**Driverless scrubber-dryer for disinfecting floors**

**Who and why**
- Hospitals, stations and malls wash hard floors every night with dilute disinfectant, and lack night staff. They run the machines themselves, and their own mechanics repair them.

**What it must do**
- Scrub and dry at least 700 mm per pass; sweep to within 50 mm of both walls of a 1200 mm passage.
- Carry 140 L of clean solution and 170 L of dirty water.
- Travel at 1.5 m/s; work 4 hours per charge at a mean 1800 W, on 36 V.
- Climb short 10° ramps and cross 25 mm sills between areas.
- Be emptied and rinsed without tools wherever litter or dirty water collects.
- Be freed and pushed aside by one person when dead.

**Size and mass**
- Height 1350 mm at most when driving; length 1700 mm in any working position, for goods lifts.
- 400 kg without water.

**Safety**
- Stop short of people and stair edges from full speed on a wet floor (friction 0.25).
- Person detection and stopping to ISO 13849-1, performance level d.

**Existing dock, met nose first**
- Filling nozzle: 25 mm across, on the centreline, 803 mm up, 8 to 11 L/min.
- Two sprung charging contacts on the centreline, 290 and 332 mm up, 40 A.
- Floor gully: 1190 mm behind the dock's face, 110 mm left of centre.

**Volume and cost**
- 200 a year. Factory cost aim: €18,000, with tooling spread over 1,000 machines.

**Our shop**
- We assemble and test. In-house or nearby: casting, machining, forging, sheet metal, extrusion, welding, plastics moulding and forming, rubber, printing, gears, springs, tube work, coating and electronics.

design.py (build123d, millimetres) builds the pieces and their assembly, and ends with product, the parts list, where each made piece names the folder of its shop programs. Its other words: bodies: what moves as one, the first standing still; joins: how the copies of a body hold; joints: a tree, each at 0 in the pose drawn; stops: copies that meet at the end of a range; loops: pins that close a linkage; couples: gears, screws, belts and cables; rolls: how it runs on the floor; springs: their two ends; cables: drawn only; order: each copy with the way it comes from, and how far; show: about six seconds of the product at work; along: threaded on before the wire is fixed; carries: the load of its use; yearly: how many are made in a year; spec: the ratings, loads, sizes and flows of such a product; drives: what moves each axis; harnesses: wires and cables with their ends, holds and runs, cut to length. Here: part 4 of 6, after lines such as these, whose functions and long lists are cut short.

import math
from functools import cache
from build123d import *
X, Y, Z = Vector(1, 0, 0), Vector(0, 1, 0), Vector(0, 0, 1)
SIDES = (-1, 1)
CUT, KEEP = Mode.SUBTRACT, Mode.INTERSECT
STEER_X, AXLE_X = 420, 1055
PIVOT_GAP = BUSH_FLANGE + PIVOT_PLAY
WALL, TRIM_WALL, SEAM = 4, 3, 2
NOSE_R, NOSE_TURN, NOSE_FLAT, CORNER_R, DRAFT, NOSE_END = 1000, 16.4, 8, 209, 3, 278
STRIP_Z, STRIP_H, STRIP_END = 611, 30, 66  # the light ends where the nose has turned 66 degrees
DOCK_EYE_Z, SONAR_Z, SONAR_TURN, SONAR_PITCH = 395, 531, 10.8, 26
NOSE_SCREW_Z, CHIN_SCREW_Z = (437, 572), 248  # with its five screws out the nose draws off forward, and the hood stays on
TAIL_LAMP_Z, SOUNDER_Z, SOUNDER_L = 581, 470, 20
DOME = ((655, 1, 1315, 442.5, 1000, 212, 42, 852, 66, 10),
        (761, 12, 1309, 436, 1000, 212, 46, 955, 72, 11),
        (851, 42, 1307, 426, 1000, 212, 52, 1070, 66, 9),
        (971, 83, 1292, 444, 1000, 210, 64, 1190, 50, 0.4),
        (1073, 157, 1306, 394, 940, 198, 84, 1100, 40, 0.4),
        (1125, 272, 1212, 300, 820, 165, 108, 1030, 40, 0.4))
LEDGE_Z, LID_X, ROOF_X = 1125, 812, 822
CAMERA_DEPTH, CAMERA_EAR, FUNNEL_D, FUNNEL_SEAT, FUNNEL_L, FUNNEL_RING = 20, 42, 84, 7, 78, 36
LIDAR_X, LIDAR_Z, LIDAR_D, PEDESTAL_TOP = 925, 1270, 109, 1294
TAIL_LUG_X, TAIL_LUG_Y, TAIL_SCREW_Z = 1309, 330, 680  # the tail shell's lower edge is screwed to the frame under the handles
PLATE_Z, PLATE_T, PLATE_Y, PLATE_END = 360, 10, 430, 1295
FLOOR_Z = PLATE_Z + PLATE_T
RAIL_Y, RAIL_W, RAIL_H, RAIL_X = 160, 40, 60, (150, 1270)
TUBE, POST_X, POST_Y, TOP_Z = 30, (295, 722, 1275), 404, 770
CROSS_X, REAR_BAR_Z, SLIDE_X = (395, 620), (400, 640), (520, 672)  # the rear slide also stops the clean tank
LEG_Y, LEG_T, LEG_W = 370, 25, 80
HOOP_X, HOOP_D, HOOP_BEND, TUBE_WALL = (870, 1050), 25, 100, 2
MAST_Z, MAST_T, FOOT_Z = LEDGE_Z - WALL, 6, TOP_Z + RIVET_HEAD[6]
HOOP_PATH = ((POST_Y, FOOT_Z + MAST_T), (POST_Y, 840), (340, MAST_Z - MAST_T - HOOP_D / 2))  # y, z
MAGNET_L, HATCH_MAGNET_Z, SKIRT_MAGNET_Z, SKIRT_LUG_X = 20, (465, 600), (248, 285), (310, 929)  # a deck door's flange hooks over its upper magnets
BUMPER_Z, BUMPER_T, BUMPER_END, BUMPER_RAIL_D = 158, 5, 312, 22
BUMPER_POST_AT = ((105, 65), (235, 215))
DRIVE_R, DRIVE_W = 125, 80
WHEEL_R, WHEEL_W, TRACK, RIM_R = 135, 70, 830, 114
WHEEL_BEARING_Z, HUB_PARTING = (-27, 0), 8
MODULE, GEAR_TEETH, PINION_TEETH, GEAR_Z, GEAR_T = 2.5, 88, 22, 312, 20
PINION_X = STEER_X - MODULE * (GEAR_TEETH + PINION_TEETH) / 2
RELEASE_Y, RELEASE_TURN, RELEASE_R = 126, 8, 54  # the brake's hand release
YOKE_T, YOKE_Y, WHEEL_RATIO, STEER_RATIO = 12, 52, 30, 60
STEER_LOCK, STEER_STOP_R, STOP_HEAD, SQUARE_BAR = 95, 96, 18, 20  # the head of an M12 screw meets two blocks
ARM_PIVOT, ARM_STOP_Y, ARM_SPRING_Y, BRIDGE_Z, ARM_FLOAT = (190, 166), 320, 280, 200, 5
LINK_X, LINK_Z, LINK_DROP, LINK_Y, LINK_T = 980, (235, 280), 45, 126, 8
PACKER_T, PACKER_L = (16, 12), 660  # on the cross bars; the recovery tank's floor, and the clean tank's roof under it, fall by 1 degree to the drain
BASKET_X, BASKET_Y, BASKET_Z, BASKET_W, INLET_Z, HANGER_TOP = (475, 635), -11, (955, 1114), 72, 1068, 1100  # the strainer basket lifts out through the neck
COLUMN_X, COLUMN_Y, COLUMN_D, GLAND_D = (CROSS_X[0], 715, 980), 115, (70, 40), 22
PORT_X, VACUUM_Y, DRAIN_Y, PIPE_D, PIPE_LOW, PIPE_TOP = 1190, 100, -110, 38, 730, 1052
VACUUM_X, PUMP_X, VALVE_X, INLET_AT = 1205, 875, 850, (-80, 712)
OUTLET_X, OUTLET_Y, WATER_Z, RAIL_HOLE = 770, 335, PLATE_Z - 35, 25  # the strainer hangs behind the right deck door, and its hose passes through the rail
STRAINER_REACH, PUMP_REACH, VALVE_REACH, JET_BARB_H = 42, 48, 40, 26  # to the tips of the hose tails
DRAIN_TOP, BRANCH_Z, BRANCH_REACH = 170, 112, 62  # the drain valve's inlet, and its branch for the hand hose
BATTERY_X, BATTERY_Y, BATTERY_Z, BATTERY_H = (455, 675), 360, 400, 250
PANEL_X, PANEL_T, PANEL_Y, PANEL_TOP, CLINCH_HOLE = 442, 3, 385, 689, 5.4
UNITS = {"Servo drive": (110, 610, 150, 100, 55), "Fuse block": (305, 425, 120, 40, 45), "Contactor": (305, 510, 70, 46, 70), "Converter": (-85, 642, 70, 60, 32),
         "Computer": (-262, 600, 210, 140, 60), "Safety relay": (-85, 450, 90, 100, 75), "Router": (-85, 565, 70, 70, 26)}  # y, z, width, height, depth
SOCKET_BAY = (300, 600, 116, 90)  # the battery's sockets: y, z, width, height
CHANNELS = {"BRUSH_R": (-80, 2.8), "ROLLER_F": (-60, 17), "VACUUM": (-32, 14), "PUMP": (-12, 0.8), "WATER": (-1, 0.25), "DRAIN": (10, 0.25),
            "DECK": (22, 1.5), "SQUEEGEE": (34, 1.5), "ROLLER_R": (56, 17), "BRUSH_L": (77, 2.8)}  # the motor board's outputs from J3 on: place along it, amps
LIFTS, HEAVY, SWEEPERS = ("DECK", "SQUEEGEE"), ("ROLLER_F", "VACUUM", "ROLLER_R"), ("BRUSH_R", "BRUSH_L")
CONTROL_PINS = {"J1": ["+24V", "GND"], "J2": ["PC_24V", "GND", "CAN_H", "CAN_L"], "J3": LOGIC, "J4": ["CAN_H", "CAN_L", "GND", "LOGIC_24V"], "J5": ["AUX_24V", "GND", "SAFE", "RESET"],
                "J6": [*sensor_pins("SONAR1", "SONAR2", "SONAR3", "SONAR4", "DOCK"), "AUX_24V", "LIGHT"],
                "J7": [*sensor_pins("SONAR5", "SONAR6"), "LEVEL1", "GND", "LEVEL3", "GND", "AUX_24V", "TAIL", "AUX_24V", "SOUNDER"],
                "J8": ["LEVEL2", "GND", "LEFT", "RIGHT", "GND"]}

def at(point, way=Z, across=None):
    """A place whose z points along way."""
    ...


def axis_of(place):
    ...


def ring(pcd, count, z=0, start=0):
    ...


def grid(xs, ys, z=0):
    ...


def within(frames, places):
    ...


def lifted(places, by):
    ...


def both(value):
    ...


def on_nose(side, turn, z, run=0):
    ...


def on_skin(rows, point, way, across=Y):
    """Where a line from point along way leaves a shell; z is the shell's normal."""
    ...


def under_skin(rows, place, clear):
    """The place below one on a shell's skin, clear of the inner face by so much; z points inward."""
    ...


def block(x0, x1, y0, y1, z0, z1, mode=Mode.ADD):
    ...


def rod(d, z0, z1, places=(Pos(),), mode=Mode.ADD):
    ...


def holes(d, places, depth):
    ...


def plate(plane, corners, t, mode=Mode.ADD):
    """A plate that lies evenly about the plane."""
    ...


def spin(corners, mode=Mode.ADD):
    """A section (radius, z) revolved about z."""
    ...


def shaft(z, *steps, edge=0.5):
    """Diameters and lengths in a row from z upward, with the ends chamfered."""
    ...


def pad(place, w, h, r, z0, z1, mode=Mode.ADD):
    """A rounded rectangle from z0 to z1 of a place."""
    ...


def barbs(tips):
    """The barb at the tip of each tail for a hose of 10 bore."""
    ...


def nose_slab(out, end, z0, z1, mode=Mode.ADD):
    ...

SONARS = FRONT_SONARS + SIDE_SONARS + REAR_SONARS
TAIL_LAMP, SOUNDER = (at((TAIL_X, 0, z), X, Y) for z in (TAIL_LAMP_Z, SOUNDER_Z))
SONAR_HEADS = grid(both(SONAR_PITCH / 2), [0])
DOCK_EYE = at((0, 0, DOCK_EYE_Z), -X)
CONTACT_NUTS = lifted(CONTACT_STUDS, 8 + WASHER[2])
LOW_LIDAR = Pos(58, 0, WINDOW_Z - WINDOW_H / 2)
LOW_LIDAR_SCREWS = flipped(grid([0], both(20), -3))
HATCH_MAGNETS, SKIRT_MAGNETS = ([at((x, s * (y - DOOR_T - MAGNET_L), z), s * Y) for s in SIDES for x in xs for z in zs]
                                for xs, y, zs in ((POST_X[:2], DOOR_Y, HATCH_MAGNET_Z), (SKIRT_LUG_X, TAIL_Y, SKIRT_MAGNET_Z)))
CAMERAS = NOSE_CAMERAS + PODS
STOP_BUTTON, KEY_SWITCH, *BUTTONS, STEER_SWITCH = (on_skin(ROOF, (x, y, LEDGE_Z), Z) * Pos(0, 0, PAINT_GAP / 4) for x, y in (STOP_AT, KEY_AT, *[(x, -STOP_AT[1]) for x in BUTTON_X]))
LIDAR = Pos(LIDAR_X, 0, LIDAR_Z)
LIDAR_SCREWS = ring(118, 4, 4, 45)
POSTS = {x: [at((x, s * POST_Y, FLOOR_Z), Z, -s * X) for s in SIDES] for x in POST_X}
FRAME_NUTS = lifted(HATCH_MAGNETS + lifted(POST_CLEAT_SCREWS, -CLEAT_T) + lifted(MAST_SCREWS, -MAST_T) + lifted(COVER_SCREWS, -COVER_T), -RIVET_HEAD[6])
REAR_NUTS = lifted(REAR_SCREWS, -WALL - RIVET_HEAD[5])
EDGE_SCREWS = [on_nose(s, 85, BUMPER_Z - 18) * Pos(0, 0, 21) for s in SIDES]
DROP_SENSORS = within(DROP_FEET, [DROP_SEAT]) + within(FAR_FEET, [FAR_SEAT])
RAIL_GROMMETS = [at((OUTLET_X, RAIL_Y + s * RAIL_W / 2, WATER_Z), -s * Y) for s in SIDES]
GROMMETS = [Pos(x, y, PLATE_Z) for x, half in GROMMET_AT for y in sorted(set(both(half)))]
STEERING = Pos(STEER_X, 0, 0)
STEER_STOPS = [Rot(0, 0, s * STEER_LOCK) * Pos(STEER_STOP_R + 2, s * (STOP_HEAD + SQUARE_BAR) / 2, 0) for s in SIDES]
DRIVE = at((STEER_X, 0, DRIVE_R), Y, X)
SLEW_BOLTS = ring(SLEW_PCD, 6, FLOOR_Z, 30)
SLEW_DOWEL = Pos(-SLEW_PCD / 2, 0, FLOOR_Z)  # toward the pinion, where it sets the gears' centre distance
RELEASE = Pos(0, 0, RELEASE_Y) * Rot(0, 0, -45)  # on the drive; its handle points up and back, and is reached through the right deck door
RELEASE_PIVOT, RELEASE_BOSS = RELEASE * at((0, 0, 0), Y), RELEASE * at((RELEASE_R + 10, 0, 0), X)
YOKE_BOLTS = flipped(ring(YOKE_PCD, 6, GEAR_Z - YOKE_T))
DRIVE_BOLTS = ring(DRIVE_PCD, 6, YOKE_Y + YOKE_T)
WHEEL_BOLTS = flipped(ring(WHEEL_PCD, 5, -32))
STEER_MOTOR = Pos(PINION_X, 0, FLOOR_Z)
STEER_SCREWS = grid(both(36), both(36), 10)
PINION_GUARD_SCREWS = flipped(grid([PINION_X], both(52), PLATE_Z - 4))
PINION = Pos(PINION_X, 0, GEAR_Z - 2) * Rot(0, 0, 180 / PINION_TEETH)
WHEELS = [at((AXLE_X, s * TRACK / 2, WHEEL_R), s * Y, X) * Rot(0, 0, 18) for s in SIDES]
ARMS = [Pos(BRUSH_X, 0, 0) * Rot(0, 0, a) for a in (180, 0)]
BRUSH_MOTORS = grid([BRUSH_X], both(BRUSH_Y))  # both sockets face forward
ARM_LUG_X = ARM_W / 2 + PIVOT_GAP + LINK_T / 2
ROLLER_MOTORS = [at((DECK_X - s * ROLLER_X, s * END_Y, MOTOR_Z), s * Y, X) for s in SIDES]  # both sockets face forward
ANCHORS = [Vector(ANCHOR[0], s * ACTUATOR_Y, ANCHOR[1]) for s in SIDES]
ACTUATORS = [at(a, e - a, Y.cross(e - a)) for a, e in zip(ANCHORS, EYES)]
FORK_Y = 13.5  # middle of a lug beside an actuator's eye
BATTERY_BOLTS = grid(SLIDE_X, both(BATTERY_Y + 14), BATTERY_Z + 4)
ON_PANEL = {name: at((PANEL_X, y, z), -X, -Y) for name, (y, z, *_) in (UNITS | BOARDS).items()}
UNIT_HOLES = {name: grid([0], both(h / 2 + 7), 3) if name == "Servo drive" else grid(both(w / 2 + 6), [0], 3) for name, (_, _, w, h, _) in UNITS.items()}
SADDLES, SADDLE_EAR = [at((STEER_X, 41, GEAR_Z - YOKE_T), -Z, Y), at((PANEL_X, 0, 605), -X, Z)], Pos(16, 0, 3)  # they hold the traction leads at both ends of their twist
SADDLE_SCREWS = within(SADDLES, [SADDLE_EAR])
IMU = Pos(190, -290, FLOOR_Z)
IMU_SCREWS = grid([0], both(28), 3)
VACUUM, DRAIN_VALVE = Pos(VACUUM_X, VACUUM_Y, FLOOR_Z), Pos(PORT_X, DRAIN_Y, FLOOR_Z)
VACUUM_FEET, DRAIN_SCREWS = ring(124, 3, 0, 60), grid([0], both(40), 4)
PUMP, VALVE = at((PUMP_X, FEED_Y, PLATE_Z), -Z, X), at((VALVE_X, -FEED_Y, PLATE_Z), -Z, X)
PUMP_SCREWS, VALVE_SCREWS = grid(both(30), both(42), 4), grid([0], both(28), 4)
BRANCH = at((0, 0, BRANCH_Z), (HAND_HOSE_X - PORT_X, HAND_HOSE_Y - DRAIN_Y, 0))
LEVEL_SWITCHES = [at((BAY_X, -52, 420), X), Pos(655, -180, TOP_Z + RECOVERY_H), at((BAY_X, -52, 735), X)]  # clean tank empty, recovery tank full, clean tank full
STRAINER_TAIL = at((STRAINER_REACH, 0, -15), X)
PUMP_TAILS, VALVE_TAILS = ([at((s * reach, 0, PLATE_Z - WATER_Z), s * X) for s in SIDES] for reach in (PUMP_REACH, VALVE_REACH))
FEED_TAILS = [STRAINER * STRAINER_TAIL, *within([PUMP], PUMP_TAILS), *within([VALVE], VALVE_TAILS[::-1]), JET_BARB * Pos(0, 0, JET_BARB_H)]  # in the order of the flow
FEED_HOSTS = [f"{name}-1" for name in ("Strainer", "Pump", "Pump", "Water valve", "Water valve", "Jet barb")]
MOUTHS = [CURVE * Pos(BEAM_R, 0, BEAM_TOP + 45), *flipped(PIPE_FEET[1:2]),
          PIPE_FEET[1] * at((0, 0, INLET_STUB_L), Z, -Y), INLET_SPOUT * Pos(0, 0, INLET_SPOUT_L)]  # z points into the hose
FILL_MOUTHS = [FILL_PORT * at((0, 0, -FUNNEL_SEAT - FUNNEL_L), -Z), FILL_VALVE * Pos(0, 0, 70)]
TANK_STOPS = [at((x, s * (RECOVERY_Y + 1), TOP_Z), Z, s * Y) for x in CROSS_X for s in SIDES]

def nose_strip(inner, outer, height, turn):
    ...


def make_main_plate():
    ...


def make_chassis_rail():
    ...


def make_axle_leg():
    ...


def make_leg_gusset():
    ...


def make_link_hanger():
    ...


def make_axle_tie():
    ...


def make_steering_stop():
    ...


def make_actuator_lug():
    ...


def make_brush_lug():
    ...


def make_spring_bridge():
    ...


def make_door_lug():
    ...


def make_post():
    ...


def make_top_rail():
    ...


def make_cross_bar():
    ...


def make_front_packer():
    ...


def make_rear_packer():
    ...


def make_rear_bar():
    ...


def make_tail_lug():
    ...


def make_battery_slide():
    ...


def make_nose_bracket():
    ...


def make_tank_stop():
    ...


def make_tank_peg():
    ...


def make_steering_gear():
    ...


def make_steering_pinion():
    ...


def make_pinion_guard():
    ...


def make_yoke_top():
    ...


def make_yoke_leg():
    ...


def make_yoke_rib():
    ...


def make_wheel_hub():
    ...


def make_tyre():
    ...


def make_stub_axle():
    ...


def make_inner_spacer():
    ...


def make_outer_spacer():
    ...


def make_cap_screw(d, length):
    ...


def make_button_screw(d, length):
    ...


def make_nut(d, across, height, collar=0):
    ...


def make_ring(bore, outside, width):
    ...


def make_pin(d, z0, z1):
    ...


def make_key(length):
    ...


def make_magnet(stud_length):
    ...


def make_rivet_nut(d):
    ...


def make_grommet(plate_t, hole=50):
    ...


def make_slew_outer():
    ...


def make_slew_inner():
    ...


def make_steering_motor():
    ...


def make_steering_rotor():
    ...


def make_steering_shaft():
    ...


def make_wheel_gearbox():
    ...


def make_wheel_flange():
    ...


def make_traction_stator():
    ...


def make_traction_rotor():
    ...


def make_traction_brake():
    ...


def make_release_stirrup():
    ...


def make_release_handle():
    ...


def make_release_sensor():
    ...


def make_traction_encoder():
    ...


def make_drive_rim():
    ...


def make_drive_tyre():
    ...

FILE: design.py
def make_drain_valve():
    with BuildPart() as valve:  # the branch lies above the ball, and is always open
        pad(Pos(), 60, 96, 10, 0, 4)
        shaft(-50, (PIPE_D, 50), (58, DRAIN_TOP - 30), (PIPE_D, 30), edge=1)
        pad(Pos(56, 0, 0), 60, 56, 8, 20, 80)  # motor
        rod(PIPE_D, 0, BRANCH_REACH, [BRANCH])
        rod(32, -60, DRAIN_TOP, mode=CUT)
        rod(31, 0, BRANCH_REACH, [BRANCH], CUT)
        holes(5.5, DRAIN_SCREWS, 4)
        sockets("Drain valve")
    return valve.part


def make_strainer():
    with BuildPart() as strainer:  # with the bowl off, its tap empties the tank; origin at the outlet stub's end
        shaft(-70, (44, 44), (36, 26), (28, 14), edge=2)
        rod(10, -STRAINER_REACH, -6, [STRAINER_TAIL])
        barbs([STRAINER_TAIL])
        rod(19.8, 0, 20, mode=CUT)
        rod(14, -50, 0, mode=CUT)
        holes(7, [STRAINER_TAIL], STRAINER_REACH)
        block(-4, 4, 15, 34, -24, -4)
    return strainer.part


def make_pump():
    with BuildPart() as pump:
        pad(Pos(), 76, 98, 6, 0, 4)
        pad(Pos(), 50, 60, 10, 4, 50)
        rod(48, 50, 110)
        rod(10, -30, -6, PUMP_TAILS)
        barbs(PUMP_TAILS)
        holes(7, PUMP_TAILS[:1], 2 * PUMP_REACH)
        sealed_socket("Pump")
        holes(5.5, PUMP_SCREWS, 4)
    return pump.part


def make_water_valve():
    with BuildPart() as valve:
        pad(Pos(), 36, 70, 6, 0, 4)
        pad(Pos(), 36, 34, 4, 4, 50)
        rod(32, 50, 84)
        rod(10, -30, -6, VALVE_TAILS)
        barbs(VALVE_TAILS)
        holes(7, VALVE_TAILS[:1], 2 * VALVE_REACH)
        sealed_socket("Water valve")
        holes(5.5, VALVE_SCREWS, 4)
    return valve.part


# ---- Bought sensors and electrics
def make_lidar_base():
    with BuildPart() as base:
        shaft(0, (128, 4), (LIDAR_D, 22))
        holes(4.5, LIDAR_SCREWS, 4)
        sockets("Lidar base")
    return base.part


def make_lidar_window():
    with BuildPart() as window:
        shaft(26, (LIDAR_D - 1, 38))
    return window.part


def make_lidar_cap():
    with BuildPart() as cap:
        spin([(0, 64), (LIDAR_D / 2, 64), (LIDAR_D / 2, 80, 4), (0, 80)])
    return cap.part


def make_low_lidar():
    with BuildPart() as lidar:
        pad(Pos(), 80, 80, 14, 0, 36)
        spin([(0, 36), (33, 36), (30, 86, 6), (0, 86)])
        holes(4, LOW_LIDAR_SCREWS, 11)
        sockets("Low lidar")
    return lidar.part


def make_camera():
    with BuildPart() as camera:
        pad(Pos(), 70, 26, 3, -CAMERA_DEPTH, -0.5)
        pad(Pos(), 92, 22, 4, -CAMERA_DEPTH - 2, -CAMERA_DEPTH)
        holes(3.2, grid(both(CAMERA_EAR), [0]), 30)
        holes(10, grid((-24, 0, 24), [0]), 1)  # lenses
        sockets("Camera")
    return camera.part


def make_sonar():
    with BuildPart() as sonar:
        pad(Pos(), 50, 24, 4, -WALL - 16, -WALL - 0.02)
        rod(18, -WALL - 1, 2, SONAR_HEADS)
        rod(12, 0, 2, SONAR_HEADS, CUT)
        sockets("Sonar")
    return sonar.part


def make_dock_eye():
    with BuildPart() as eye:
        shaft(-WALL - 18, (24, 17.9), (18, 3))
        sockets("Dock receiver")
    return eye.part


def make_drop_sensor():
    with BuildPart() as sensor:
        shaft(-14, (16, 14), (22, 18))
        sockets("Drop sensor")
    return sensor.part


def make_level_switch():
    with BuildPart() as switch:
        shaft(-60, (17, 49), (GLAND_D + 2, 3), (GLAND_D + 1, 8), (28, 8), edge=1)  # the gland's wall of 2.5 is squeezed by a fifth, and its bead holds behind the tank's wall
        sockets("Level switch")
    return switch.part


def make_led_strip():
    with BuildPart() as strip:
        nose_strip(-WALL - 4, -WALL - 0.02, 28, STRIP_END - 4)
    return strip.part


def make_sensing_edge():
    with BuildPart() as edge:
        nose_slab(25, 250, BUMPER_Z - 36, BUMPER_Z)
        fillet(edge.edges().filter_by(Plane.XY).filter_by(lambda e: e.center().X < 249), 12)
        nose_slab(2, 251, 0, 200, CUT)
        rod(10, 0, 10, EDGE_SCREWS, CUT)
        holes(4.5, EDGE_SCREWS, 30)
    return edge.part


def make_stop_body():
    with BuildPart() as body:  # for a panel hole of 22.3
        shaft(-18, (22, 18), (29.5, 11), (16, 3))
    return body.part


def make_stop_head():
    with BuildPart() as head:
        spin([(0, 14), (20, 14, 2), (20, 27, 7), (0, 28)])
    return head.part


def make_stop_contacts():
    with BuildPart() as contacts:
        block(-19, 19, -10, 10, -44, -18)
    return contacts.part


def make_key_switch():
    with BuildPart() as switch:  # for a panel hole of 22.3
        shaft(-34, (22, 34), (28, 4))
        block(-4, 4, -1, 1, 4, 9)
        with Locations(at((0, 0, 19), Y)):
            Torus(12, 2)
    return switch.part


def make_push_button():
    with BuildPart() as button:  # for a panel hole of 22.3
        shaft(-34, (22, 34), (28, 3), (18, 1))
    return button.part


def make_steer_switch():
    with BuildPart() as switch:  # for a panel hole of 22.3
        shaft(-22, (22, 22), (28, 3))
        plate(Plane.XZ, [(-9, 3), (9, 3), (9, 7), (0, 4.5), (-9, 7)], 12)
    return switch.part


def make_sounder():
    with BuildPart() as sounder:  # for a panel hole of 22.3
        shaft(-SOUNDER_L, (22, SOUNDER_L), (30, 10), edge=1)
        rod(3, 7, 10, [Pos(), *ring(14, 6)], CUT)
        sockets("Sounder")
    return sounder.part


def make_tail_lamp():
    with BuildPart() as lamp:  # its stem suits a panel hole of 22.3
        shaft(-SOUNDER_L, (22, SOUNDER_L + 1))
        pad(Pos(), 100, 34, 12, 0, 10)
        sockets("Tail lamp")
    return lamp.part


def make_imu():
    with BuildPart() as imu:
        pad(Pos(), 40, 68, 4, 0, 3)
        pad(Pos(), 40, 44, 4, 3, 24)
        holes(4.5, IMU_SCREWS, 3)
        sockets("Inertial unit")
    return imu.part


def make_battery():
    with BuildPart() as battery:
        pad(Pos(sum(BATTERY_X) / 2, 0, BATTERY_Z), BATTERY_X[1] - BATTERY_X[0], 2 * BATTERY_Y, 6, 0, BATTERY_H)
        block(SLIDE_X[0] - 15, SLIDE_X[1] + 15, *both(BATTERY_Y + 25), BATTERY_Z, BATTERY_Z + 4)
        holes(9, BATTERY_BOLTS, 4)
        for s in SIDES:
            pad(at((sum(BATTERY_X) / 2, s * BATTERY_Y, BATTERY_Z + 190), s * Y, X), 110, 34, 10, -18, 0, CUT)  # grips
        sockets("Battery")
    return battery.part


def sockets(name):
    for u, v, plug in SOCKETS[name].values():
        mouth = FACES[name][0] * Pos(u, v, 0)
        if plug in PLUGS:
            w, h, depth = PLUGS[plug]
            pad(mouth, w + 0.6, h + 0.6, 5 if w == h == 11 else 0.5, -depth, 0, CUT)
            pad(mouth, w / 2, h / 5, 0.2, -depth, -1.5)  # contacts
        else:
            holes(8, [mouth * Pos(TERMINAL_PITCH * (k - (plug - 1) / 2), 0, 0) for k in range(plug)], 12)


def sealed_socket(name):
    """The boss on a motor or valve that takes its plug."""
    pad(FACES[name][0], 20, 22, 3, -20, 0)
    sockets(name)


def make_unit(name):
    """A boxed unit on the electronics panel, with its ears, cooling ribs and sockets."""
    _, _, w, h, depth = UNITS[name]
    with BuildPart() as unit:
        pad(Pos(), w, h, 4, 0, depth)
        if name in ("Servo drive", "Computer", "Converter"):
            for z in range(8, depth - 12, 6):
                for s in SIDES:
                    block(-w, w, s * (h / 2 - 4), s * h, z, z + 3, CUT)
        for hole in UNIT_HOLES[name]:
            pad(hole, 15, 15, 2, -3, 0)
        holes(4.5, UNIT_HOLES[name], 3)
        sockets(name)
    return unit.part


def make_tie_mount():
    with BuildPart() as mount:
        pad(Pos(), 19, 19, 2, 0, 1.5)
        block(-5, 5, -4, 4, 1.5, MOUNT_H)
        block(-2.8, 2.8, -4, 4, 1.5, 3.5, CUT)
    return mount.part


def make_tie_saddle():
    with BuildPart() as saddle:
        add(make_tie_mount())
        pad(SADDLE_EAR, 16, 19, 2, -3, 0)
        holes(4.5, [SADDLE_EAR], 3)
    return saddle.part


# ---- Wiring
MOUNT_H, TERMINAL_PITCH, PHASES = 5, 12, (("U", "yellow"), ("V", "green"), ("W", "blue"))
PLUGS = {"SB175": (54, 25, 22), "SB50": (35.5, 16, 15), "XT30": (10.2, 5.2, 6), "MR30": (11.7, 5.5, 6), "Mini-Fit 2x1": (9.6, 5.4, 9), "Micro-Fit 2x1": (6.9, 3.9, 6),
         **{f"Micro-Fit 2x{n}": (3 * n + 0.9, 6.9, 6) for n in range(2, 6)}, **{f"pluggable 3.81 {n}": (3.8 * n + 0.9, 11, 6) for n in range(2, 12)},
         "JST XH 3": (9.8, 5.7, 5), "JST XH 2": (7.3, 5.7, 5), "JST PH 2": (5.8, 4.5, 5), "M8 3": (11, 11, 7), "M8 6": (11, 11, 7), "Superseal 2": (14, 13, 12), "Deutsch 2": (11, 16, 14),
         "RJ45": (13.5, 13, 13), "USB-A": (16, 8, 12), "USB-C": (12, 6.5, 6.5)}  # width, height, depth
RATINGS = {"Deutsch 2": {"amps": 25, "mm2": 4}}  # the DTP series, with contacts of size 12
SOCKETS = {  # place on the unit's face, and the plug or the number of screw terminals
    "Battery": {"main": (0, -22, "SB175"), "charge": (-30, 22, "SB50"), "aux": (12, 26, "XT30"), "can": (40, 26, "Micro-Fit 2x2")},
    "Contactor": {"in": (0, 11, 2), "out": (-10, -12, 2), "coil": (26, 8, "Micro-Fit 2x3")},
    "Fuse block": {"in": (-25, 0, 2), "drive": (10, 0, 2), "board": (42, 0, 2)},
    "Servo drive": {"power": (-52, -25, 2), "can out": (-55, 25, "Micro-Fit 2x2"), "traction": (5, 26, 3), "safe": (56, -4, "Micro-Fit 2x5"), "speed": (56, 26, "Micro-Fit 2x4"),
                    "steering": (10, -28, "MR30"), "angle": (-15, -10, "Micro-Fit 2x3"), "logic": (60, -30, "Micro-Fit 2x2")},
    "Converter": {"in": (-22, 10, "XT30"), "out": (22, -12, "Mini-Fit 2x1"), "remote": (20, 12, "Micro-Fit 2x1")},
    "Router": {"lan": (10, 0, "RJ45")},
    "Safety relay": {socket: (u, v, f"pluggable 3.81 {pins}") for socket, u, v, pins in (
        ("brake", -32, 36, 2), ("lever", -12, 36, 3), ("coil", -22, 14, 5), ("drive", -22, -8, 10), ("edge", -20, -32, 11),
        ("stop", 22, 36, 8), ("supply", 22, 14, 4), ("scanner", 22, -8, 6), ("far", 24, -32, 7))},
    "Computer": {"router": (-82, -30, "RJ45"), "power": (-37, -50, "pluggable 3.81 4"), "low lidar": (10, -42, "RJ45"), "imu": (45, -44, "USB-A"), "camera 1": (-72, 26, "USB-A"),
                 "camera 2": (-72, 10, "USB-A"), "camera 3": (30, 12, "USB-A"), "camera 4": (30, -4, "USB-A"), "lidar": (70, 4, "RJ45")},
    "Camera": {"": (0, 0, "USB-C")}, "Inertial unit": {"": (0, 0, "USB-C")}, "Sonar": {"": (0, 0, "JST XH 3")}, "Dock receiver": {"": (0, 0, "JST XH 3")},
    "Tail lamp": {"": (0, 0, "JST XH 2")}, "Sounder": {"": (0, 0, "JST PH 2")},
    "Drop sensor": {"": (0, 0, "M8 3")}, "Level switch": {"": (0, 0, "M8 3")}, "Lidar base": {"": (0, 0, "RJ45")}, "Low lidar": {"lan": (-13, 0, "RJ45"), "safe": (13, 0, "M8 6")},
    **{name: {"": (0, 0, "Deutsch 2")} for name in ("Roller motor", "Vacuum motor")},
    **{name: {"": (0, 0, "Superseal 2")} for name in ("Brush motor", "Lift actuator", "Pump", "Water valve", "Drain valve")}}
FACES = {  # each unit's face, and where its copies sit
    **{name: (Pos(0, 0, depth), [ON_PANEL[name]]) for name, (*_, depth) in UNITS.items()},
    "Battery": (at((BATTERY_X[0], *SOCKET_BAY[:2]), -X, -Y), [Pos()]), "Camera": (at((0, 0, -CAMERA_DEPTH - 2), -Z, X), CAMERAS), "Inertial unit": (Pos(0, 0, 24), [IMU]),
    "Sonar": (at((0, 0, -WALL - 16), -Z, X), SONARS), "Dock receiver": (at((0, 0, -WALL - 18), -Z, X), [DOCK_EYE]), "Drop sensor": (Pos(0, 0, 18), DROP_SENSORS),
    **{name: (at((0, 0, -SOUNDER_L), -Z, X), [place]) for name, place in (("Tail lamp", TAIL_LAMP), ("Sounder", SOUNDER))},
    "Lidar base": (at((0, 0, 0), -Z, X), [LIDAR]), "Low lidar": (at((40, 0, 18), X, Y), [LOW_LIDAR]), "Level switch": (Pos(0, 0, 8), LEVEL_SWITCHES),
    "Roller motor": (at((-64, 0, -160), -X, Z), ROLLER_MOTORS), "Vacuum motor": (at((-36, -48, 72), (-3, -4, 0), Z), [VACUUM]), "Brush motor": (at((-44, 0, 270), -X, Y), BRUSH_MOTORS),
    "Lift actuator": (at((-20, 30, 29), Y, X), ACTUATORS), "Pump": (at((-38, 0, 80), -X, Y), [PUMP]), "Water valve": (at((-30, 0, 68), -X, Y), [VALVE]),
    "Drain valve": (at((40, 28, 64), Y, X), [DRAIN_VALVE])}


def end(copy, by, place, **more):
    return {"on": copy, "by": by, "at": place.position, "out": axis_of(place), "row": Plane(place).x_dir, **more}


def lead(copy, point, out, row, pitch=3):
    return end(copy, "lead", at(point, out, row), pitch=pitch)


WIRE_ENDS = {
    **{f"{name} {socket or k}".lower(): end(f"{name}-{k}", plug, place, **RATINGS.get(plug, {})) if plug in PLUGS else end(f"{name}-{k}", "ferrule", place, pitch=TERMINAL_PITCH)
       for name, (face, copies) in FACES.items() for k, copy in enumerate(copies, 1) for socket, (u, v, plug) in SOCKETS[name].items() for place in [copy * face * Pos(u, v, 0)]},
    **{ref: {"board": "Control board-1", "ref": ref} for ref in CONTROL_PINS},
    **{name: {"board": "Motor board-1", "ref": f"J{k}", "keyed": "sleeve with the socket's number"} for k, name in enumerate(("board logic", *CHANNELS), 2)},
    **{name: {"board": "Motor board-1", "ref": ref, "by": "ring M5", "out": Y} for name, ref in (("board plus", "J1"), ("board minus", "J13"))},
    # Each charging lug is clamped between two nuts.
    **{f"contact {k}": end(f"Contact nut-{2 * k}", "ring M6", at((CONTACT_NUTS[2 * k - 1] * Pos(0, 0, 5.2)).position, Y, X)) for k in (1, 2)},
    "traction motor": lead("Traction stator-1", (STEER_X, 92, DRIVE_R + 65), Z, X, 6),
    "traction brake": lead("Traction brake-1", (STEER_X, 109, DRIVE_R + 51.5), Z, X),
    "traction encoder": lead("Traction encoder-1", (STEER_X, 144, DRIVE_R + 28), Z, X),
    "release sensor": end("Release sensor-1", "lead", DRIVE * RELEASE * at((RELEASE_R - 7, -8, 16), -Y, X)),
    "steering motor": lead("Steering motor-1", (PINION_X, 30, FLOOR_Z + 165), Y, X),
    "steering encoder": lead("Steering motor-1", (PINION_X, 28, FLOOR_Z + 200), Y, X),
    "light": end("LED strip-1", "lead", on_nose(-1, STRIP_END - 8, STRIP_Z) * at((0, 0, -WALL - 4), -Z, Y)),
    "edge": lead("Sensing edge-1", (250, -455, BUMPER_Z - 18), X, Z),
    "stop": end("Stop button contacts-1", "ferrule", STOP_BUTTON * at((0, 0, -44), -Z, X), pitch=8),
    "key": end("Key switch-1", "solder", KEY_SWITCH * at((0, 0, -34), -Z, X), pitch=8),
    "steer": end("Steer switch-1", "solder", STEER_SWITCH * at((0, 0, -22), -Z, X), pitch=6),
    **{name: end(f"Push button-{k}", "solder", place * at((0, 0, -34), -Z, X), pitch=8) for k, (name, place) in enumerate(zip(("reset", "release"), BUTTONS), 1)},
    # The roof cap is unplugged behind the left side panel.
    **{name: {"by": "Micro-Fit 2x7", "at": (925, -345, 1062), "out": (0, 0.6 * s, 0.8 * s), "row": X, "mates": other, "after": "Pedestal screw-2"}
       for s, name, other in zip(SIDES, ("roof socket", "roof plug"), ("Roof.roof plug", "Mast.roof socket"))},
}
WIRE_ENDS["level switch 2"] |= {"exit": X, "row": Y}  # an angled plug, under the hood
WIRE_ENDS["J6"]["after"] = "@nose"  # the nose's one plug, behind the left battery door
WIRE_ENDS["pump 1"]["keyed"] = WIRE_ENDS["water valve 1"]["keyed"] = "sleeve with the unit's name"


def inside_nose(side, turn):
    return on_nose(side, turn, 430) * at((0, 0, -WALL - (0.22 if turn > NOSE_TURN else 0.05)), -Z, Y)


def inside_hood(y, z):
    return under_skin(DOME, on_skin(DOME, (600, y, z), -X, Z), 0.15)


def on_floor(x, y, along):
    return "Main plate-1", at((x, y, FLOOR_Z), Z, along)


def under_floor(x, y, along=X):
    return "Main plate-1", at((x, y, PLATE_Z), -Z, along)


def on_panel(y, z, along):
    return "Electronics panel-1", at((PANEL_X, y, z), -X, along)


def tie(bar, point, along):
    return {"tie": bar, "at": point, "along": along}


def fork(point, along):
    return {"at": point, "along": along}


TRUNK_X, TRUNK_Y, OUTER_Y = range(410, 1061, 130), 121, 197
MOUNTS = {  # what it is stuck to, where, and the bundle's diameter
    "aux 1": (*on_panel(215, 670, Y), 6), "aux 2": (*on_panel(20, 670, Y), 6),
    "coil 1": (*on_panel(200, 535, Y), 4.5), "coil 2": (*on_panel(60, 535, Y), 4.5),
    "left 1": (*on_floor(375, -20, Y), 8), "left 2": (*on_floor(375, -160, Y), 8), "right 1": (*on_floor(340, 215, Y - X), 8),
    **{f"{side} brush": (*under_floor(290, s * 335, Y), 3) for side, s in zip(("left", "right"), SIDES)},
    **{f"left {k}": (*under_floor(x, -OUTER_Y), 7) for k, x in enumerate((380, 495, 610), 3)}, **{f"right {k}": (*under_floor(x, OUTER_Y), 7) for k, x in enumerate((380, 450), 2)},
    **{f"power {k}": (*under_floor(x, TRUNK_Y), 10) for k, x in enumerate(TRUNK_X, 1)}, **{f"signal {k}": (*under_floor(x, -TRUNK_Y), 6) for k, x in enumerate(TRUNK_X, 1)},
    "valve": (*under_floor(720, 20, X - Y), 4), "power 7": (*under_floor(1106, 58, X - 2 * Y), 8), "signal 7": (*under_floor(1106, -58, X + 2 * Y), 6), "signal 0": (*on_floor(340, -165, Y), 6),
    "signal 8": ("Rear bar-1", at((POST_X[2] + TUBE / 2, -55, REAR_BAR_Z[0]), -X, Z), 5),
    **{f"nose {k}": ("Nose cover-1", inside_nose(s, turn), d) for k, (s, turn, d) in enumerate(((-1, 65, 7), (-1, SONAR_TURN, 6), (1, 2, 5), (1, SONAR_TURN, 4), (1, 65, 3)), 1)},
    "charge 1": (*on_floor(190, 190, Y), 12), "scan": (*on_floor(185, -170, X - Y), 8),
    "bumper 1": (*on_floor(255, -115, X), 9), "bumper 4": ("Bumper plate-1", at((290, -405, BUMPER_Z), -Z, Y), 4),
    **{f"drop {k}": ("Bumper plate-1", at((165, y, BUMPER_Z + BUMPER_T), Z, Y), 4) for k, y in enumerate((-180, 30, 180), 1)},
    "hood 1": ("Hood-1", inside_hood(-140, 850), 7), "hood 2": ("Hood-1", inside_hood(-160, 740), 7),
    "mast 10": ("Mast plate-1", at((LIDAR_X - 10, -85, MAST_Z - MAST_T), -Z, X + 3 * Y), 5),
}
HOLDS = {
    **{name: tie(f"Tie mount-{k}", (place * Pos(0, 0, MOUNT_H + d / 2)).position, Plane(place).x_dir) for k, (name, (_, place, d)) in enumerate(MOUNTS.items(), 1)},
    **{name: tie(f"Tie saddle-{k}", (place * Pos(0, 0, MOUNT_H + 7.5)).position, Plane(place).x_dir) for k, (name, place) in enumerate(zip(("yoke", "column"), SADDLES), 1)},
    **{f"bumper {k}": tie(f"Bumper post-{k - 1}", (x + 14, -y, z), Z) for k, (x, y), z in zip((2, 3), BUMPER_POST_AT, (300, 215))},
    "charge 2": tie("Post-2", (POST_X[0], POST_Y - 21, 510), Z),
    **{f"mast {k}": tie("Post-1", (POST_X[0], 15 + r - POST_Y, z), Z) for k, z, r in ((1, 555, 4.5), (2, 675, 7.5))},
    **{f"mast {k}": tie("Top rail-1", (x, -POST_Y, TOP_Z + 7), X) for k, x in enumerate((460, 600, 740), 3)},
    "mast 6": tie("Mast hoop-1", (HOOP_X[0] - 19, -382, 930), (0, 0.24, 0.97)),
    **{f"mast {k}": tie("Mast hoop-1", (HOOP_X[0] - 12.5 - r, y, HOOP_PATH[2][1]), Y) for k, y, r in ((7, -240, 6), (8, 240, 2.5))},
    "mast 9": tie("Mast hoop-1", (HOOP_X[0] - 15, 382, 930), (0, 0.24, -0.97)),
    "roof": fork((990, -200, 1098), Y), "roof 2": fork((1000, -50, 1098), Y), "roof 3": fork((995, 90, 1105), Y), "scan 0": fork((190, -40, 450), -Y - Z),
    "drive": fork((325, 10, 640), Y), "wheel": fork((STEER_X, 92, 258), 2 * Z - Y),
    "left": fork((290, -260, 345), Z), "right": fork((290, 260, 345), Z), "power 0": fork((335, 112, 390), Z + X / 2),
    "power 8": fork((1156, 9, 400), Z), "bay": fork((1156, -10, 385), Z), "tail": fork((1262, -50, 520), Z),
    "charge 0": fork((95, 95, 311), X), "hood 3": fork((280, -185, 625), X),
}


def pair(plus, minus, a, b, size, amps, pins=(1, 2, 1, 2)):
    return [[plus, f"{a}.{pins[0]}", f"{b}.{pins[2]}", f"{size} red", amps], [minus, f"{a}.{pins[1]}", f"{b}.{pins[3]}", f"{size} black", amps]]


def feed(name, load, crossed=False):
    size = "2.5 mm2 silicone" if name in HEAVY else "0.75 mm2 flex" if name in SWEEPERS else "0.5 mm2 flex"
    return pair(f"{name}_A", f"{name}_B", name, load, size, CHANNELS[name][1], (2, 1, *((2, 1) if crossed else (1, 2))))


def lines(a, b, nets, first=1, size="AWG22", amps=0.1):
    """Wires from a row of pins."""
    colour = lambda net: "black" if net == "GND" else "red" if net.endswith("V") else "white"
    return [[net, f"{a}.{first + k}", f"{b}.{k + 1}", f"{size} {colour(net)}", amps] for k, net in enumerate(nets)]


def signals(ref, to, first=1, count=None, size="AWG24", amps=0.1):
    """Wires from a socket of the control board."""
    return lines(ref, to, CONTROL_PINS[ref][first - 1:][:count], first, size, amps)


def cable(kind, a, b, nets, first=1, amps=0.1):
    colours = ("brown", "white", "blue", "black", "grey", "pink", "green", "yellow")
    return {"kind": kind, "from": a, "to": b, "cores": [[net, str(first + k), str(k + 1), colours[k], amps] for k, net in enumerate(nets)]}


def usb(a, b):
    return {"kind": "USB cable", "d": 4, "from": a, "to": b, "amps": 0.5}


def ethernet(a, b):
    return {"kind": "Cat6", "d": 5, "from": a, "to": b, "amps": 0.3}


def sleeved(*via):
    return {"via": via, "cover": "braid"}


def harness(name, after, runs, wires=(), cables=()):
    stations = [stop for run in runs for stop in (run["via"] if isinstance(run, dict) else run) if isinstance(stop, str)]
    return {"name": name, "after": after, "ends": {stop: WIRE_ENDS[stop] for stop in stations if stop in WIRE_ENDS},
            "holds": {stop: HOLDS[stop] for stop in stations if stop not in WIRE_ENDS}, "runs": runs, "wires": wires, "cables": cables}


def hose(name, after, first, *way):
    """A feed hose from one tail to the next."""
    ends = {key: {"on": FEED_HOSTS[k], "by": "fitting", "at": FEED_TAILS[k].position, "out": axis_of(FEED_TAILS[k])} for k, key in enumerate(("in", "out"), first)}
    return {"name": name, "after": after, "ends": ends, "runs": [["in", *way, "out"]], "cables": [{"kind": "PVC hose 14x10", "d": 14, "from": "in", "to": "out"}]}

def wide_hose(d, *through):
    return {"d": d, "finish": "dark grey plastic", "through": through}


# Rails
#   36 V, 89 A: battery (fuse 100 A) - two-pole contactor with precharge - fuse block - servo drive (34 A, fuse 50 A) and motor board (55 A, fuse 70 A)
#   24 V, 3 A: made on the motor board (fuse 4 A) for the two lifts
#   36 V, 6 A: battery (fuse 10 A) - converter, which the key switch turns on
#   24 V, 8 A: converter - control board - computer (fuse 5 A); the servo drive's logic and encoders (1 A), which so stay alive with the contactor open;
#     safety relay with brake, scanner and drop sensors, lights and sounder (3 A); the board makes 5 V, 1 A for the near sensors
#   44 V, 40 A: nose contacts - battery, whose management keeps them dead until the robot has docked
# Loads and inputs
#   traction motor (28 A, peak 80) and its encoder: servo drive, harness Traction; steering motor (6 A, peak 20) and encoder: servo drive, harnesses Steering and Steering angle
#   side brushes (2.8 A) and rollers (17 A): motor board, harnesses Left brushes and Right brushes
#     each has a shunt and a plug-in fuse; the controller chops a snagged side brush at 5.6 A, its peak torque, and after 2 s switches it off and reports it
#   vacuum (14 A), pump, water and drain valves, both lifts (1.5 A): motor board, harness Power rail
#   sonars, dock receiver, light, tail lamp, sounder, level switches, steering switch: control board, harnesses Nose, Signal rail and Mast
#   roof lidar and router (powered over Ethernet), the low lidar's data, cameras and inertial unit (USB): computer, harnesses Mast, Hood, Low lidar, Router and Inertial unit
#   low lidar's protective field (Low lidar), drop sensors and sensing edge (Bumper), stop, reset and release buttons (Roof, Mast), the brake lever's sensor (Traction): safety relay
# Stopping
#   The safety relay feeds the brake itself (Traction). Scanner, drop sensors and sensing edge cut the brake and the drive's torque enables (Safe stop), and leave the contactor shut.
#   The stop button also opens the contactor (Coil). That closes again only on the reset button, if its mirror contact shows it open, and after precharging the bus.
#   While the brake's hand lever is off its sensor, the relay gives no traction torque.
#   With 570 kg, the rotor's 129 and 0.1 s of delay, the one braked wheel stops from 1.5 m/s in 550 on a dry floor and 870 on a wet one (friction 0.25); wet, from 1 m/s in 420.
#   The protective field reaches 1100 ahead of the bumper. Above 1 m/s the two far drop sensors (980) stop the machine; the three near ones (545) do so at any speed.
#   Below 0.1 m/s, which the drive also reports at rest and at key-on, the field is off, so that the robot can dock and back away. That stop takes 13, within the sensing edge.
#   Sounder, tail lamp and light strip warn for 2 s before each start, while the machine reverses or pivots, and on a fault.
#   By the inertial unit, the computer keeps to 0.5 m/s downhill and to 0.05 g in bends, and off cross slopes above 2 degrees.
# Pushing
#   While the release button is held the relay opens the brake and enables the steering alone, which the rocker beside it turns; 110 N on the handles move the machine.
#   Without power, the lever frees the brake, and the hand wheel on the steering motor, behind the nose cover, sets the wheel.
STOP_NETS, BUTTON_NETS, KEY_NETS = ("S11", "S12", "S21", "S22"), ("S33", "S34", "S43", "S44"), ("KEY", "KEY_RETURN")
STEER_NETS = CONTROL_PINS["J8"][2:]
WIRED_PANEL, CAN, CAN_CABLE = "Inertial unit screw-2", CONTROL_PINS["J4"][:3], "3x0.14 screened twisted cable"
HARNESSES = [
    harness("Battery", WIRED_PANEL, [["battery main", 119, "contactor in"]], pair("BATTERY+", "BATTERY-", "battery main", "contactor in", "16 mm2 silicone", 89)),
    harness("Contactor", WIRED_PANEL, [["contactor out", 128, "fuse block in"]], pair("+36V", "GND", "contactor out", "fuse block in", "16 mm2 silicone", 89)),
    harness("Drive supply", WIRED_PANEL, [["fuse block drive", 270, (335, 245, 480), "servo drive power"]], pair("+36V", "GND", "fuse block drive", "servo drive power", "6 mm2 silicone", 34)),
    harness("Board supply", WIRED_PANEL, [["fuse block board", 135, (362, 263, 443), (395, 260, 458), "board plus"], ["fuse block board", 150, (358, 265, 452), "board minus"]],
            [["+36V", "fuse block board.1", "board plus.1", "10 mm2 silicone red", 55], ["GND", "fuse block board.2", "board minus.1", "10 mm2 silicone black", 55]]),
    harness("Converter supply", WIRED_PANEL, [["battery aux", 100, "aux 1", 205, "aux 2", 110, "converter in"]], pair("AUX+", "GND", "battery aux", "converter in", "AWG16", 6)),
    harness("Control supply", WIRED_PANEL, [["converter out", 180, (392, -140, 560), "J1"]], signals("J1", "converter out", size="AWG18", amps=5)),
    harness("Computer", WIRED_PANEL, [{"via": ["J2", 90, "computer power"], "cover": "twisted"}], signals("J2", "computer power", size="AWG20", amps=3.8)),
    harness("Logic", WIRED_PANEL, [sleeved("J3", 295, (385, -135, 505), (385, -85, 515), (380, 0, 510), "board logic")], signals("J3", "board logic", size="AWG26")),
    harness("Drive bus", WIRED_PANEL, [["J4", 335, (355, -150, 520), (340, -20, 545), "servo drive logic"]],
            cables=[cable("4x0.25 screened twisted cable", "J4", "servo drive logic", CONTROL_PINS["J4"], amps=0.3)]),
    harness("Battery bus", WIRED_PANEL, [["servo drive can out", 175, "battery can"]], cables=[cable(CAN_CABLE, "servo drive can out", "battery can", CAN)]),
    harness("Relay", WIRED_PANEL, [["J5", 115, "safety relay supply"]], signals("J5", "safety relay supply", size="AWG22", amps=1.6)),
    harness("Coil", WIRED_PANEL, [["contactor coil", 130, "coil 1", 141, "coil 2", 200, (400, 20, 532), (350, -25, 495), "safety relay coil"]],
            lines("safety relay coil", "contactor coil", ("COIL", "PRECHARGE", "GND", "MIRROR1", "MIRROR2"), amps=0.3)),
    harness("Safe stop", WIRED_PANEL, [sleeved("safety relay drive", 240, (345, -20, 460), (350, 40, 545), "servo drive safe")],
            lines("safety relay drive", "servo drive safe", ("STO1", "STO2", "STEER_STO1", "STEER_STO2", "GND", "CREEP1", "CREEP2", "SLOW1", "SLOW2", "BRAKE_ASK"), size="AWG24")),
    harness("Router", WIRED_PANEL, [["computer router", 140, "router lan"]], cables=[ethernet("computer router", "router lan")]),
    harness("Inertial unit", WIRED_PANEL, [["computer imu", 255, "inertial unit 1"]], cables=[usb("computer imu", "inertial unit 1")]),
    harness("Steering", WIRED_PANEL, [["servo drive steering", 145, "steering motor"]],
            [[f"STEER_{phase}", f"servo drive steering.{k}", f"steering motor.{k}", f"AWG16 silicone {colour}", 6] for k, (phase, colour) in enumerate(PHASES, 1)]),
    harness("Steering angle", WIRED_PANEL, [["servo drive angle", 160, "steering encoder"]],
            cables=[cable("6x0.14 screened cable", "servo drive angle", "steering encoder", ("+5V", "GND", "CLOCK+", "CLOCK-", "DATA+", "DATA-"))]),
    harness("Traction", WIRED_PANEL, [
        ["servo drive traction", 130, "drive"], ["safety relay brake", 235, (335, -45, 560), (345, 30, 615), "drive"], ["servo drive speed", 75, "drive"],
        ["safety relay lever", 250, (325, -60, 560), (338, 30, 612), "drive"],
        sleeved("drive", 165, (375, -30, 655), "column"), sleeved("yoke", 63, "wheel"),
        ["column", 360, (STEER_X, 0, FLOOR_Z), "yoke"],  # loose fine-stranded wires, which wind round each other as the wheel steers
        ["wheel", 70, "traction motor"], ["wheel", 88, "traction brake"], ["wheel", 122, "traction encoder"], ["wheel", 120, "release sensor"]],
        [*[[phase, f"servo drive traction.{k}", f"traction motor.{k}", f"6 mm2 silicone flex {colour}", 28] for k, (phase, colour) in enumerate(PHASES, 1)],
         *pair("BRAKE+", "BRAKE-", "safety relay brake", "traction brake", "0.5 mm2 flex", 1),
         *lines("safety relay lever", "release sensor", ("SAFE_24V", "LEVER_HOME", "GND"), size="0.25 mm2 flex")],
        [cable("8x0.14 screened robot cable", "servo drive speed", "traction encoder", ("+5V", "GND", "A+", "A-", "B+", "B-", "Z+", "Z-"))]),
    harness("Charge", "Nose spacer-1", [
        ["contact 1", 100, "charge 0"], ["contact 2", 100, "charge 0"], ["charge 0", 255, (170, 75, 365), (175, 110, 405), "charge 1", 300, "charge 2", 205, "battery charge"]],
        [["CHARGE+", "contact 1.1", "battery charge.1", "10 mm2 silicone red", 40], ["CHARGE-", "contact 2.1", "battery charge.2", "10 mm2 silicone black", 40]]),
    harness("Low lidar", "Nose spacer-1", [
        ["computer low lidar", 305, "scan"], ["safety relay scanner", 220, "scan"],
        ["scan", 330, (120, -130, 420), (175, -140, 520), (215, -70, 500), "scan 0"],  # a loop, so that the nose comes 150 forward to be unplugged
        ["scan 0", 90, "low lidar lan"], ["scan 0", 95, "low lidar safe"]],
        cables=[ethernet("computer low lidar", "low lidar lan"), cable("6x0.14 cable", "safety relay scanner", "low lidar safe", ("SAFE_24V", "GND", "OSSD1", "OSSD2", "FIELD1", "FIELD2"))]),
    harness("Nose", "@low lidar", [
        sleeved("J6", 295, (290, -345, 395), "nose 1", 280, "nose 2", 230, "nose 3", 160, "nose 4", 280, "nose 5"), ["nose 1", 180, "sonar 3"], ["nose 1", 225, "light"],
        ["nose 2", 130, "sonar 1"], ["nose 3", 70, "dock receiver 1"], ["nose 4", 130, "sonar 2"], ["nose 5", 165, "sonar 4"]],
        [*[wire for k, to in enumerate(("sonar 1", "sonar 2", "sonar 3", "sonar 4", "dock receiver 1")) for wire in signals("J6", to, 3 * k + 1, 3)], *signals("J6", "light", 16, amps=0.4)]),
    harness("Bumper", WIRED_PANEL, [
        ["safety relay edge", 132, "bumper 1"], ["bumper 1", 205, (195, -95, 395), (168, -75, 365), "bumper 2", 255, (245, -195, 265), "bumper 3", 230, (280, -300, 160), "bumper 4", 74, "edge"],
        ["bumper 2", 205, "drop 1", 180, "drop sensor 1"], ["bumper 2", 90, "drop sensor 2"], ["bumper 2", 195, "drop 2", 155, "drop 3", 180, "drop sensor 3"],
        ["safety relay far", 115, "bumper 1"], ["drop 1", 120, "drop sensor 4"], ["drop 3", 115, "drop sensor 5"]],
        cables=[*[cable("3x0.14 cable", "safety relay edge", f"drop sensor {k}", ("SAFE_24V", f"DROP{k}", "GND"), 3 * k) for k in (1, 2, 3)],
                *[cable("3x0.14 cable", "safety relay far", f"drop sensor {k}", ("SAFE_24V", f"DROP{k}", "GND"), first) for k, first in ((4, 1), (5, 4))],
                cable("2x0.25 cable", "safety relay edge", "edge", ("EDGE1", "EDGE2"))]),
    harness("Left brushes", "Link pin-4", [
        ["ROLLER_R", 110, "left 1"], ["BRUSH_L", 95, "left 1"], sleeved("left 1", 141, "left 2", 180, (315, -245, 395), "left"),
        sleeved("left", 140, (305, -215, 335), "left 3", 116, "left 4", 116, "left 5", 225, "roller motor 1"), sleeved("left", 80, "left brush", 135, "brush motor 1")],
        feed("ROLLER_R", "roller motor 1") + feed("BRUSH_L", "brush motor 1", crossed=True)),  # it turns against the right one, so that both sweep inward
    harness("Right brushes", "Link pin-4", [
        ["ROLLER_F", 85, "right 1"], ["BRUSH_R", 90, "right 1"], sleeved("right 1", 100, (302, 249, 384), "right"),
        sleeved("right", 140, (305, 215, 335), "right 2", 71, "right 3", 225, "roller motor 2"), sleeved("right", 80, "right brush", 135, "brush motor 2")],
        feed("ROLLER_F", "roller motor 2") + feed("BRUSH_R", "brush motor 2")),
    harness("Power rail", "Strainer-1", [
        ["VACUUM", 90, "power 0"], ["PUMP", 90, "power 0"], ["WATER", 85, "power 0"], ["DRAIN", 85, "power 0"], ["DECK", 90, "power 0"], ["SQUEEGEE", 90, "power 0"],
        sleeved("power 0", 130, (335, 112, 348), "power 1", 131, "power 2", 131, "power 3", 131, "power 4", 131, "power 5", 131, "power 6", 90, "power 7", 130, (1140, 18, 338), "power 8"),
        ["power 3", 125, "valve", 145, "water valve 1"], ["valve", 145, "pump 1"], ["power 6", 125, "lift actuator 2"], ["power 7", 122, "lift actuator 1"],
        ["power 8", 55, "vacuum motor 1"], ["power 8", 145, (1165, -30, 440), "drain valve 1"]],
        [*feed("VACUUM", "vacuum motor 1"), *feed("PUMP", "pump 1"), *feed("WATER", "water valve 1"), *feed("DRAIN", "drain valve 1"),
         *feed("DECK", "lift actuator 2"), *feed("SQUEEGEE", "lift actuator 1")]),
    harness("Signal rail", "Strainer-1", [
        sleeved("J7", 100, "signal 0", 155, (334, -112, 368), (355, -112, 345), "signal 1", 131, "signal 2", 131, "signal 3", 131, "signal 4", 131, "signal 5", 131, "signal 6",
                90, "signal 7", 110, (1140, -18, 342), "bay"),
        sleeved("bay", 170, (1200, -52, 395), (1255, -55, 378), "signal 8", 130, "tail"), ["bay", 65, "level switch 1"], ["tail", 95, "sonar 5"], ["tail", 190, "sonar 6"],
        ["tail", 270, "level switch 3"], ["tail", 95, "tail lamp 1"], ["signal 8", 110, "sounder 1"]],
        [*signals("J7", "sonar 5", 1, 3), *signals("J7", "sonar 6", 4, 3), *signals("J7", "level switch 1", 7, 2), *signals("J7", "level switch 3", 9, 2),
         *signals("J7", "tail lamp 1", 11, 2), *signals("J7", "sounder 1", 13)]),
    harness("Mast", "Lidar screw-4", [
        ["safety relay stop", 345, (315, -200, 480), "mast 1"], ["J8", 170, "mast 1"], ["mast 1", 121, "mast 2"], ["converter remote", 340, (345, -250, 650), "mast 2"],
        ["computer camera 3", 150, "mast 2"], ["computer camera 4", 160, "mast 2"], ["computer lidar", 130, "mast 2"],
        sleeved("mast 2", 260, (335, -380, 780), "mast 3", 141, "mast 4", 141, "mast 5", 220, "mast 6", 260, (851, -340, 1062), "mast 7"),
        ["mast 6", 250, (875, -345, 990), "camera 3"], ["mast 7", 255, (775, -215, 1092), (705, -188, 1105), "level switch 2"],
        ["mast 7", 495, "mast 8", 260, (855, 340, 1062), "mast 9", 265, (885, 360, 890), "camera 4"],
        ["mast 7", 180, (870, -170, 1085), "mast 10", 225, (LIDAR_X, -5, MAST_Z), "lidar base 1"], ["mast 6", 165, (870, -388, 985), "roof socket"]],
        [*signals("J8", "level switch 2", 1, 2), *pair(*KEY_NETS, "converter remote", "roof socket", "AWG24", 0.1, (1, 2, 9, 10)),
         *[[net, f"J8.{3 + k}", f"roof socket.{11 + k}", "AWG24 grey", 0.1] for k, net in enumerate(STEER_NETS)]],
        [usb("computer camera 3", "camera 3"), usb("computer camera 4", "camera 4"), ethernet("computer lidar", "lidar base 1"),
         cable("8x0.14 cable", "safety relay stop", "roof socket", STOP_NETS + BUTTON_NETS)]),
    harness("Roof", "Stop button contacts-1", [
        sleeved("roof plug", 170, (950, -290, 1095), "roof", 155, "roof 2", 145, "roof 3"), ["roof", 115, (1000, -135, MAST_Z), "stop"], ["roof 2", 150, (1010, -15, MAST_Z), "key"],
        ["roof 3", 100, (985, 125, LEDGE_Z), "reset"], ["roof 3", 90, "release"], ["roof 3", 120, (1015, 120, LEDGE_Z), "steer"]],
        [wire for to, first, nets in (("stop", 1, STOP_NETS), ("reset", 5, BUTTON_NETS[:2]), ("release", 7, BUTTON_NETS[2:]), ("key", 9, KEY_NETS), ("steer", 11, STEER_NETS))
         for wire in lines("roof plug", to, nets, first, "AWG24")]),
    harness("Hood", "@hood", [
        ["camera 1", 265, "hood 1"], ["camera 2", 210, "hood 1"], ["hood 1", 120, "hood 2", 315, "hood 3"], ["hood 3", 85, "computer camera 1"], ["hood 3", 85, "computer camera 2"]],
        cables=[usb(f"computer camera {k}", f"camera {k}") for k in (1, 2)]),
]
HOSES = [hose("Pump hose", "Feed cuff-5", 0, 275, (OUTLET_X, RAIL_Y, WATER_Z)), hose("Valve hose", "Feed cuff-5", 2, 225), hose("Jet hose", "Link pin-4", 4, 275)]
WIDE_HOSES = [
    wide_hose(46, ["squeegee roll", MOUTHS[0].position, Z], ["frame", (1245, 0, 330), (-0.55, 0, 0.83)], ["frame", (PORT_X, 0, 520), Z], ["frame", MOUTHS[1].position, Z]),
    wide_hose(46, ["frame", MOUTHS[2].position, Z], ["frame", (1030, 0, BASKET_Z[0]), -X], ["frame", MOUTHS[3].position, -Plane(MOUTHS[3]).z_dir]),  # inside the tank, up to the basket
    wide_hose(31, ["frame", FILL_MOUTHS[0].position, axis_of(FILL_MOUTHS[0])], ["frame", (215, -25, 735), (0.86, -0.43, -0.27)], ["frame", (370, *INLET_AT), X],
              ["frame", FILL_MOUTHS[1].position, X]),
]


def placed(piece, places, frames=(Pos(),)):
    return [place * piece for place in within(frames, places)]


if __name__ == "__main__":
    assembly = Compound(children=[
        Pos() * make_main_plate(),  # Main plate-1
        *placed(make_chassis_rail(), [at((RAIL_X[0], y, PLATE_Z - RAIL_H / 2), X, Y) for y in both(RAIL_Y)]),  # Chassis rail
        *placed(make_axle_leg(), grid([AXLE_X], both(LEG_Y - LEG_T / 2), WHEEL_R)),  # Axle leg
        *placed(make_leg_gusset(), [Pos(AXLE_X, 0, 0) * Rot(0, 0, a) for a in (180, 0)]),  # Leg gusset
        *placed(make_link_hanger(), grid([0], both(LINK_Y + LINK_T + PIVOT_GAP))),  # Link hanger
        Pos(AXLE_X, 0, PLATE_Z - RAIL_H) * make_axle_tie(),  # Axle tie-1
        *placed(make_steering_stop(), STEER_STOPS, [STEERING]),  # Steering stop
        *placed(make_actuator_lug(), grid([0], both(FORK_Y)), [Pos(p) for p in ANCHORS]),  # Actuator lug
        *placed(make_brush_lug(), grid(both(ARM_LUG_X), [0]), ARMS),  # Brush lug
        *placed(make_spring_bridge(), [Pos(0, ARM_SPRING_Y, BRIDGE_Z)], ARMS),  # Spring bridge
        *placed(make_door_lug(), grid(SKIRT_LUG_X, both(PLATE_Y - LINK_T / 2))),  # Door lug
        *placed(make_post(), [post for x in POST_X for post in POSTS[x]]),  # Post
        *placed(make_top_rail(), [at((POST_X[0] - TUBE / 2, y, TOP_Z - TUBE / 2), X, Y) for y in both(POST_Y)]),  # Top rail
        *placed(make_cross_bar(), [at((x, TUBE / 2 - POST_Y, TOP_Z - TUBE / 2), Y, X) for x in CROSS_X]),  # Cross bar
        *placed(make_rear_bar(), [at((POST_X[2] + TUBE / 2 + 10, -POST_Y, z), Y, X) for z in REAR_BAR_Z]),  # Rear bar
        *placed(make_tail_lug(), grid([0], both(TAIL_LUG_Y))),  # Tail lug
        *placed(make_battery_slide(), grid(SLIDE_X, [0], FLOOR_Z)),  # Battery slide
        *placed(make_nose_bracket(), [Pos(0, 0, z) * Rot(a, 0, 0) for a in (180, 0) for z in NOSE_SCREW_Z]),  # Nose bracket
        *placed(make_tank_stop(), TANK_STOPS),  # Tank stop
        Pos(CROSS_X[0], 0, TOP_Z) * make_front_packer(),  # Front packer-1
        Pos(CROSS_X[1], 0, TOP_Z) * make_rear_packer(),  # Rear packer-1
        *placed(make_tank_peg(), grid(COLUMN_X[:1], both(COLUMN_Y), TOP_Z + PACKER_T[0])),  # Tank peg
        *placed(make_grommet(PLATE_T), GROMMETS),  # Grommet
        *placed(make_grommet(3, RAIL_HOLE), RAIL_GROMMETS),  # Rail grommet
        *placed(make_rivet_nut(6), FRAME_NUTS),  # Frame nut
        *placed(make_rivet_nut(5), REAR_NUTS),  # Rear nut
        *placed(make_magnet(16), HATCH_MAGNETS),  # Hatch magnet
        *placed(make_magnet(8), SKIRT_MAGNETS),  # Door magnet
        *placed(make_tie_mount(), [place for _, place, _ in MOUNTS.values()]),  # Tie mount
        *placed(make_tie_saddle(), SADDLES),  # Tie saddle
        *placed(make_button_screw(4, 8), SADDLE_SCREWS),  # Saddle screw

        STEERING * make_slew_outer(),  # Slewing ring outer-1
        STEERING * make_slew_inner(),  # Slewing ring inner-1
        *placed(make_cap_screw(8, 30), SLEW_BOLTS, [STEERING]),  # Slew bolt
        STEERING * SLEW_DOWEL * Pos(0, 0, -20) * make_pin(8, 0, 20),  # Slew dowel-1
        STEERING * Pos(0, 0, GEAR_Z) * make_steering_gear(),  # Steering gear-1
        STEERING * Pos(STEER_STOP_R, 0, GEAR_Z + GEAR_T) * make_cap_screw(12, 20),  # Steering dog-1
        STEERING * make_yoke_top(),  # Yoke top-1
        STEERING * make_yoke_leg(),  # Yoke leg-1
        *placed(make_yoke_rib(), grid(both(64), [0]), [STEERING]),  # Yoke rib
        STEERING * Pos(0, 0, GEAR_Z - YOKE_T) * make_grommet(YOKE_T),  # Yoke grommet-1
        *placed(make_cap_screw(8, 50), YOKE_BOLTS, [STEERING]),  # Yoke bolt
        DRIVE * make_wheel_gearbox(),  # Wheel gearbox-1
        DRIVE * make_wheel_flange(),  # Wheel flange-1
        DRIVE * make_traction_stator(),  # Traction stator-1
        DRIVE * make_traction_rotor(),  # Traction rotor-1
        DRIVE * make_traction_brake(),  # Traction brake-1
        DRIVE * make_release_stirrup(),  # Release stirrup-1
        DRIVE * RELEASE_BOSS * make_release_handle(),  # Release handle-1
        DRIVE * make_release_sensor(),  # Release sensor-1
        DRIVE * make_traction_encoder(),  # Traction encoder-1
        *placed(make_cap_screw(8, 25), DRIVE_BOLTS, [DRIVE]),  # Drive bolt
        DRIVE * make_drive_rim(),  # Drive rim-1
        DRIVE * make_drive_tyre(),  # Drive tyre-1
        *placed(make_cap_screw(8, 25), WHEEL_BOLTS, [DRIVE]),  # Wheel bolt
        STEER_MOTOR * make_steering_motor(),  # Steering motor-1
        STEER_MOTOR * make_steering_rotor(),  # Steering rotor-1
        PINION * make_steering_shaft(),  # Steering shaft-1
        *placed(make_cap_screw(6, 20), STEER_SCREWS, [STEER_MOTOR]),  # Steering screw
        PINION * Pos(7.5, 0, 12.5) * make_key(20),  # Pinion key-1
        PINION * make_steering_pinion(),  # Steering pinion-1
        PINION * Pos(0, 0, -2) * make_ring(6.6, 22, 2),  # Pinion washer-1
        PINION * at((0, 0, -2), -Z) * make_button_screw(6, 12),  # Pinion screw-1
        Pos() * make_pinion_guard(),  # Pinion guard-1
        *placed(make_button_screw(5, 12), PINION_GUARD_SCREWS),  # Pinion guard screw

        *placed(make_stub_axle(), WHEELS),  # Stub axle
        *placed(make_nut(20, 30, 18, 6), [at((0, 0, -45 - LEG_T), -Z)], WHEELS),  # Axle nut
        *placed(make_wheel_hub(), WHEELS),  # Wheel hub
        *placed(make_tyre(), WHEELS),  # Tyre
        *placed(make_ring(25, 33.6, 15), [Pos(0, 0, z) for z in WHEEL_BEARING_Z], WHEELS),  # Wheel bearing inner
        *placed(make_ring(33.7, 52, 15), [Pos(0, 0, z) for z in WHEEL_BEARING_Z], WHEELS),  # Wheel bearing outer
        *placed(make_inner_spacer(), lifted(WHEELS, -12)),  # Inner spacer
        *placed(make_outer_spacer(), lifted(WHEELS, -12)),  # Outer spacer
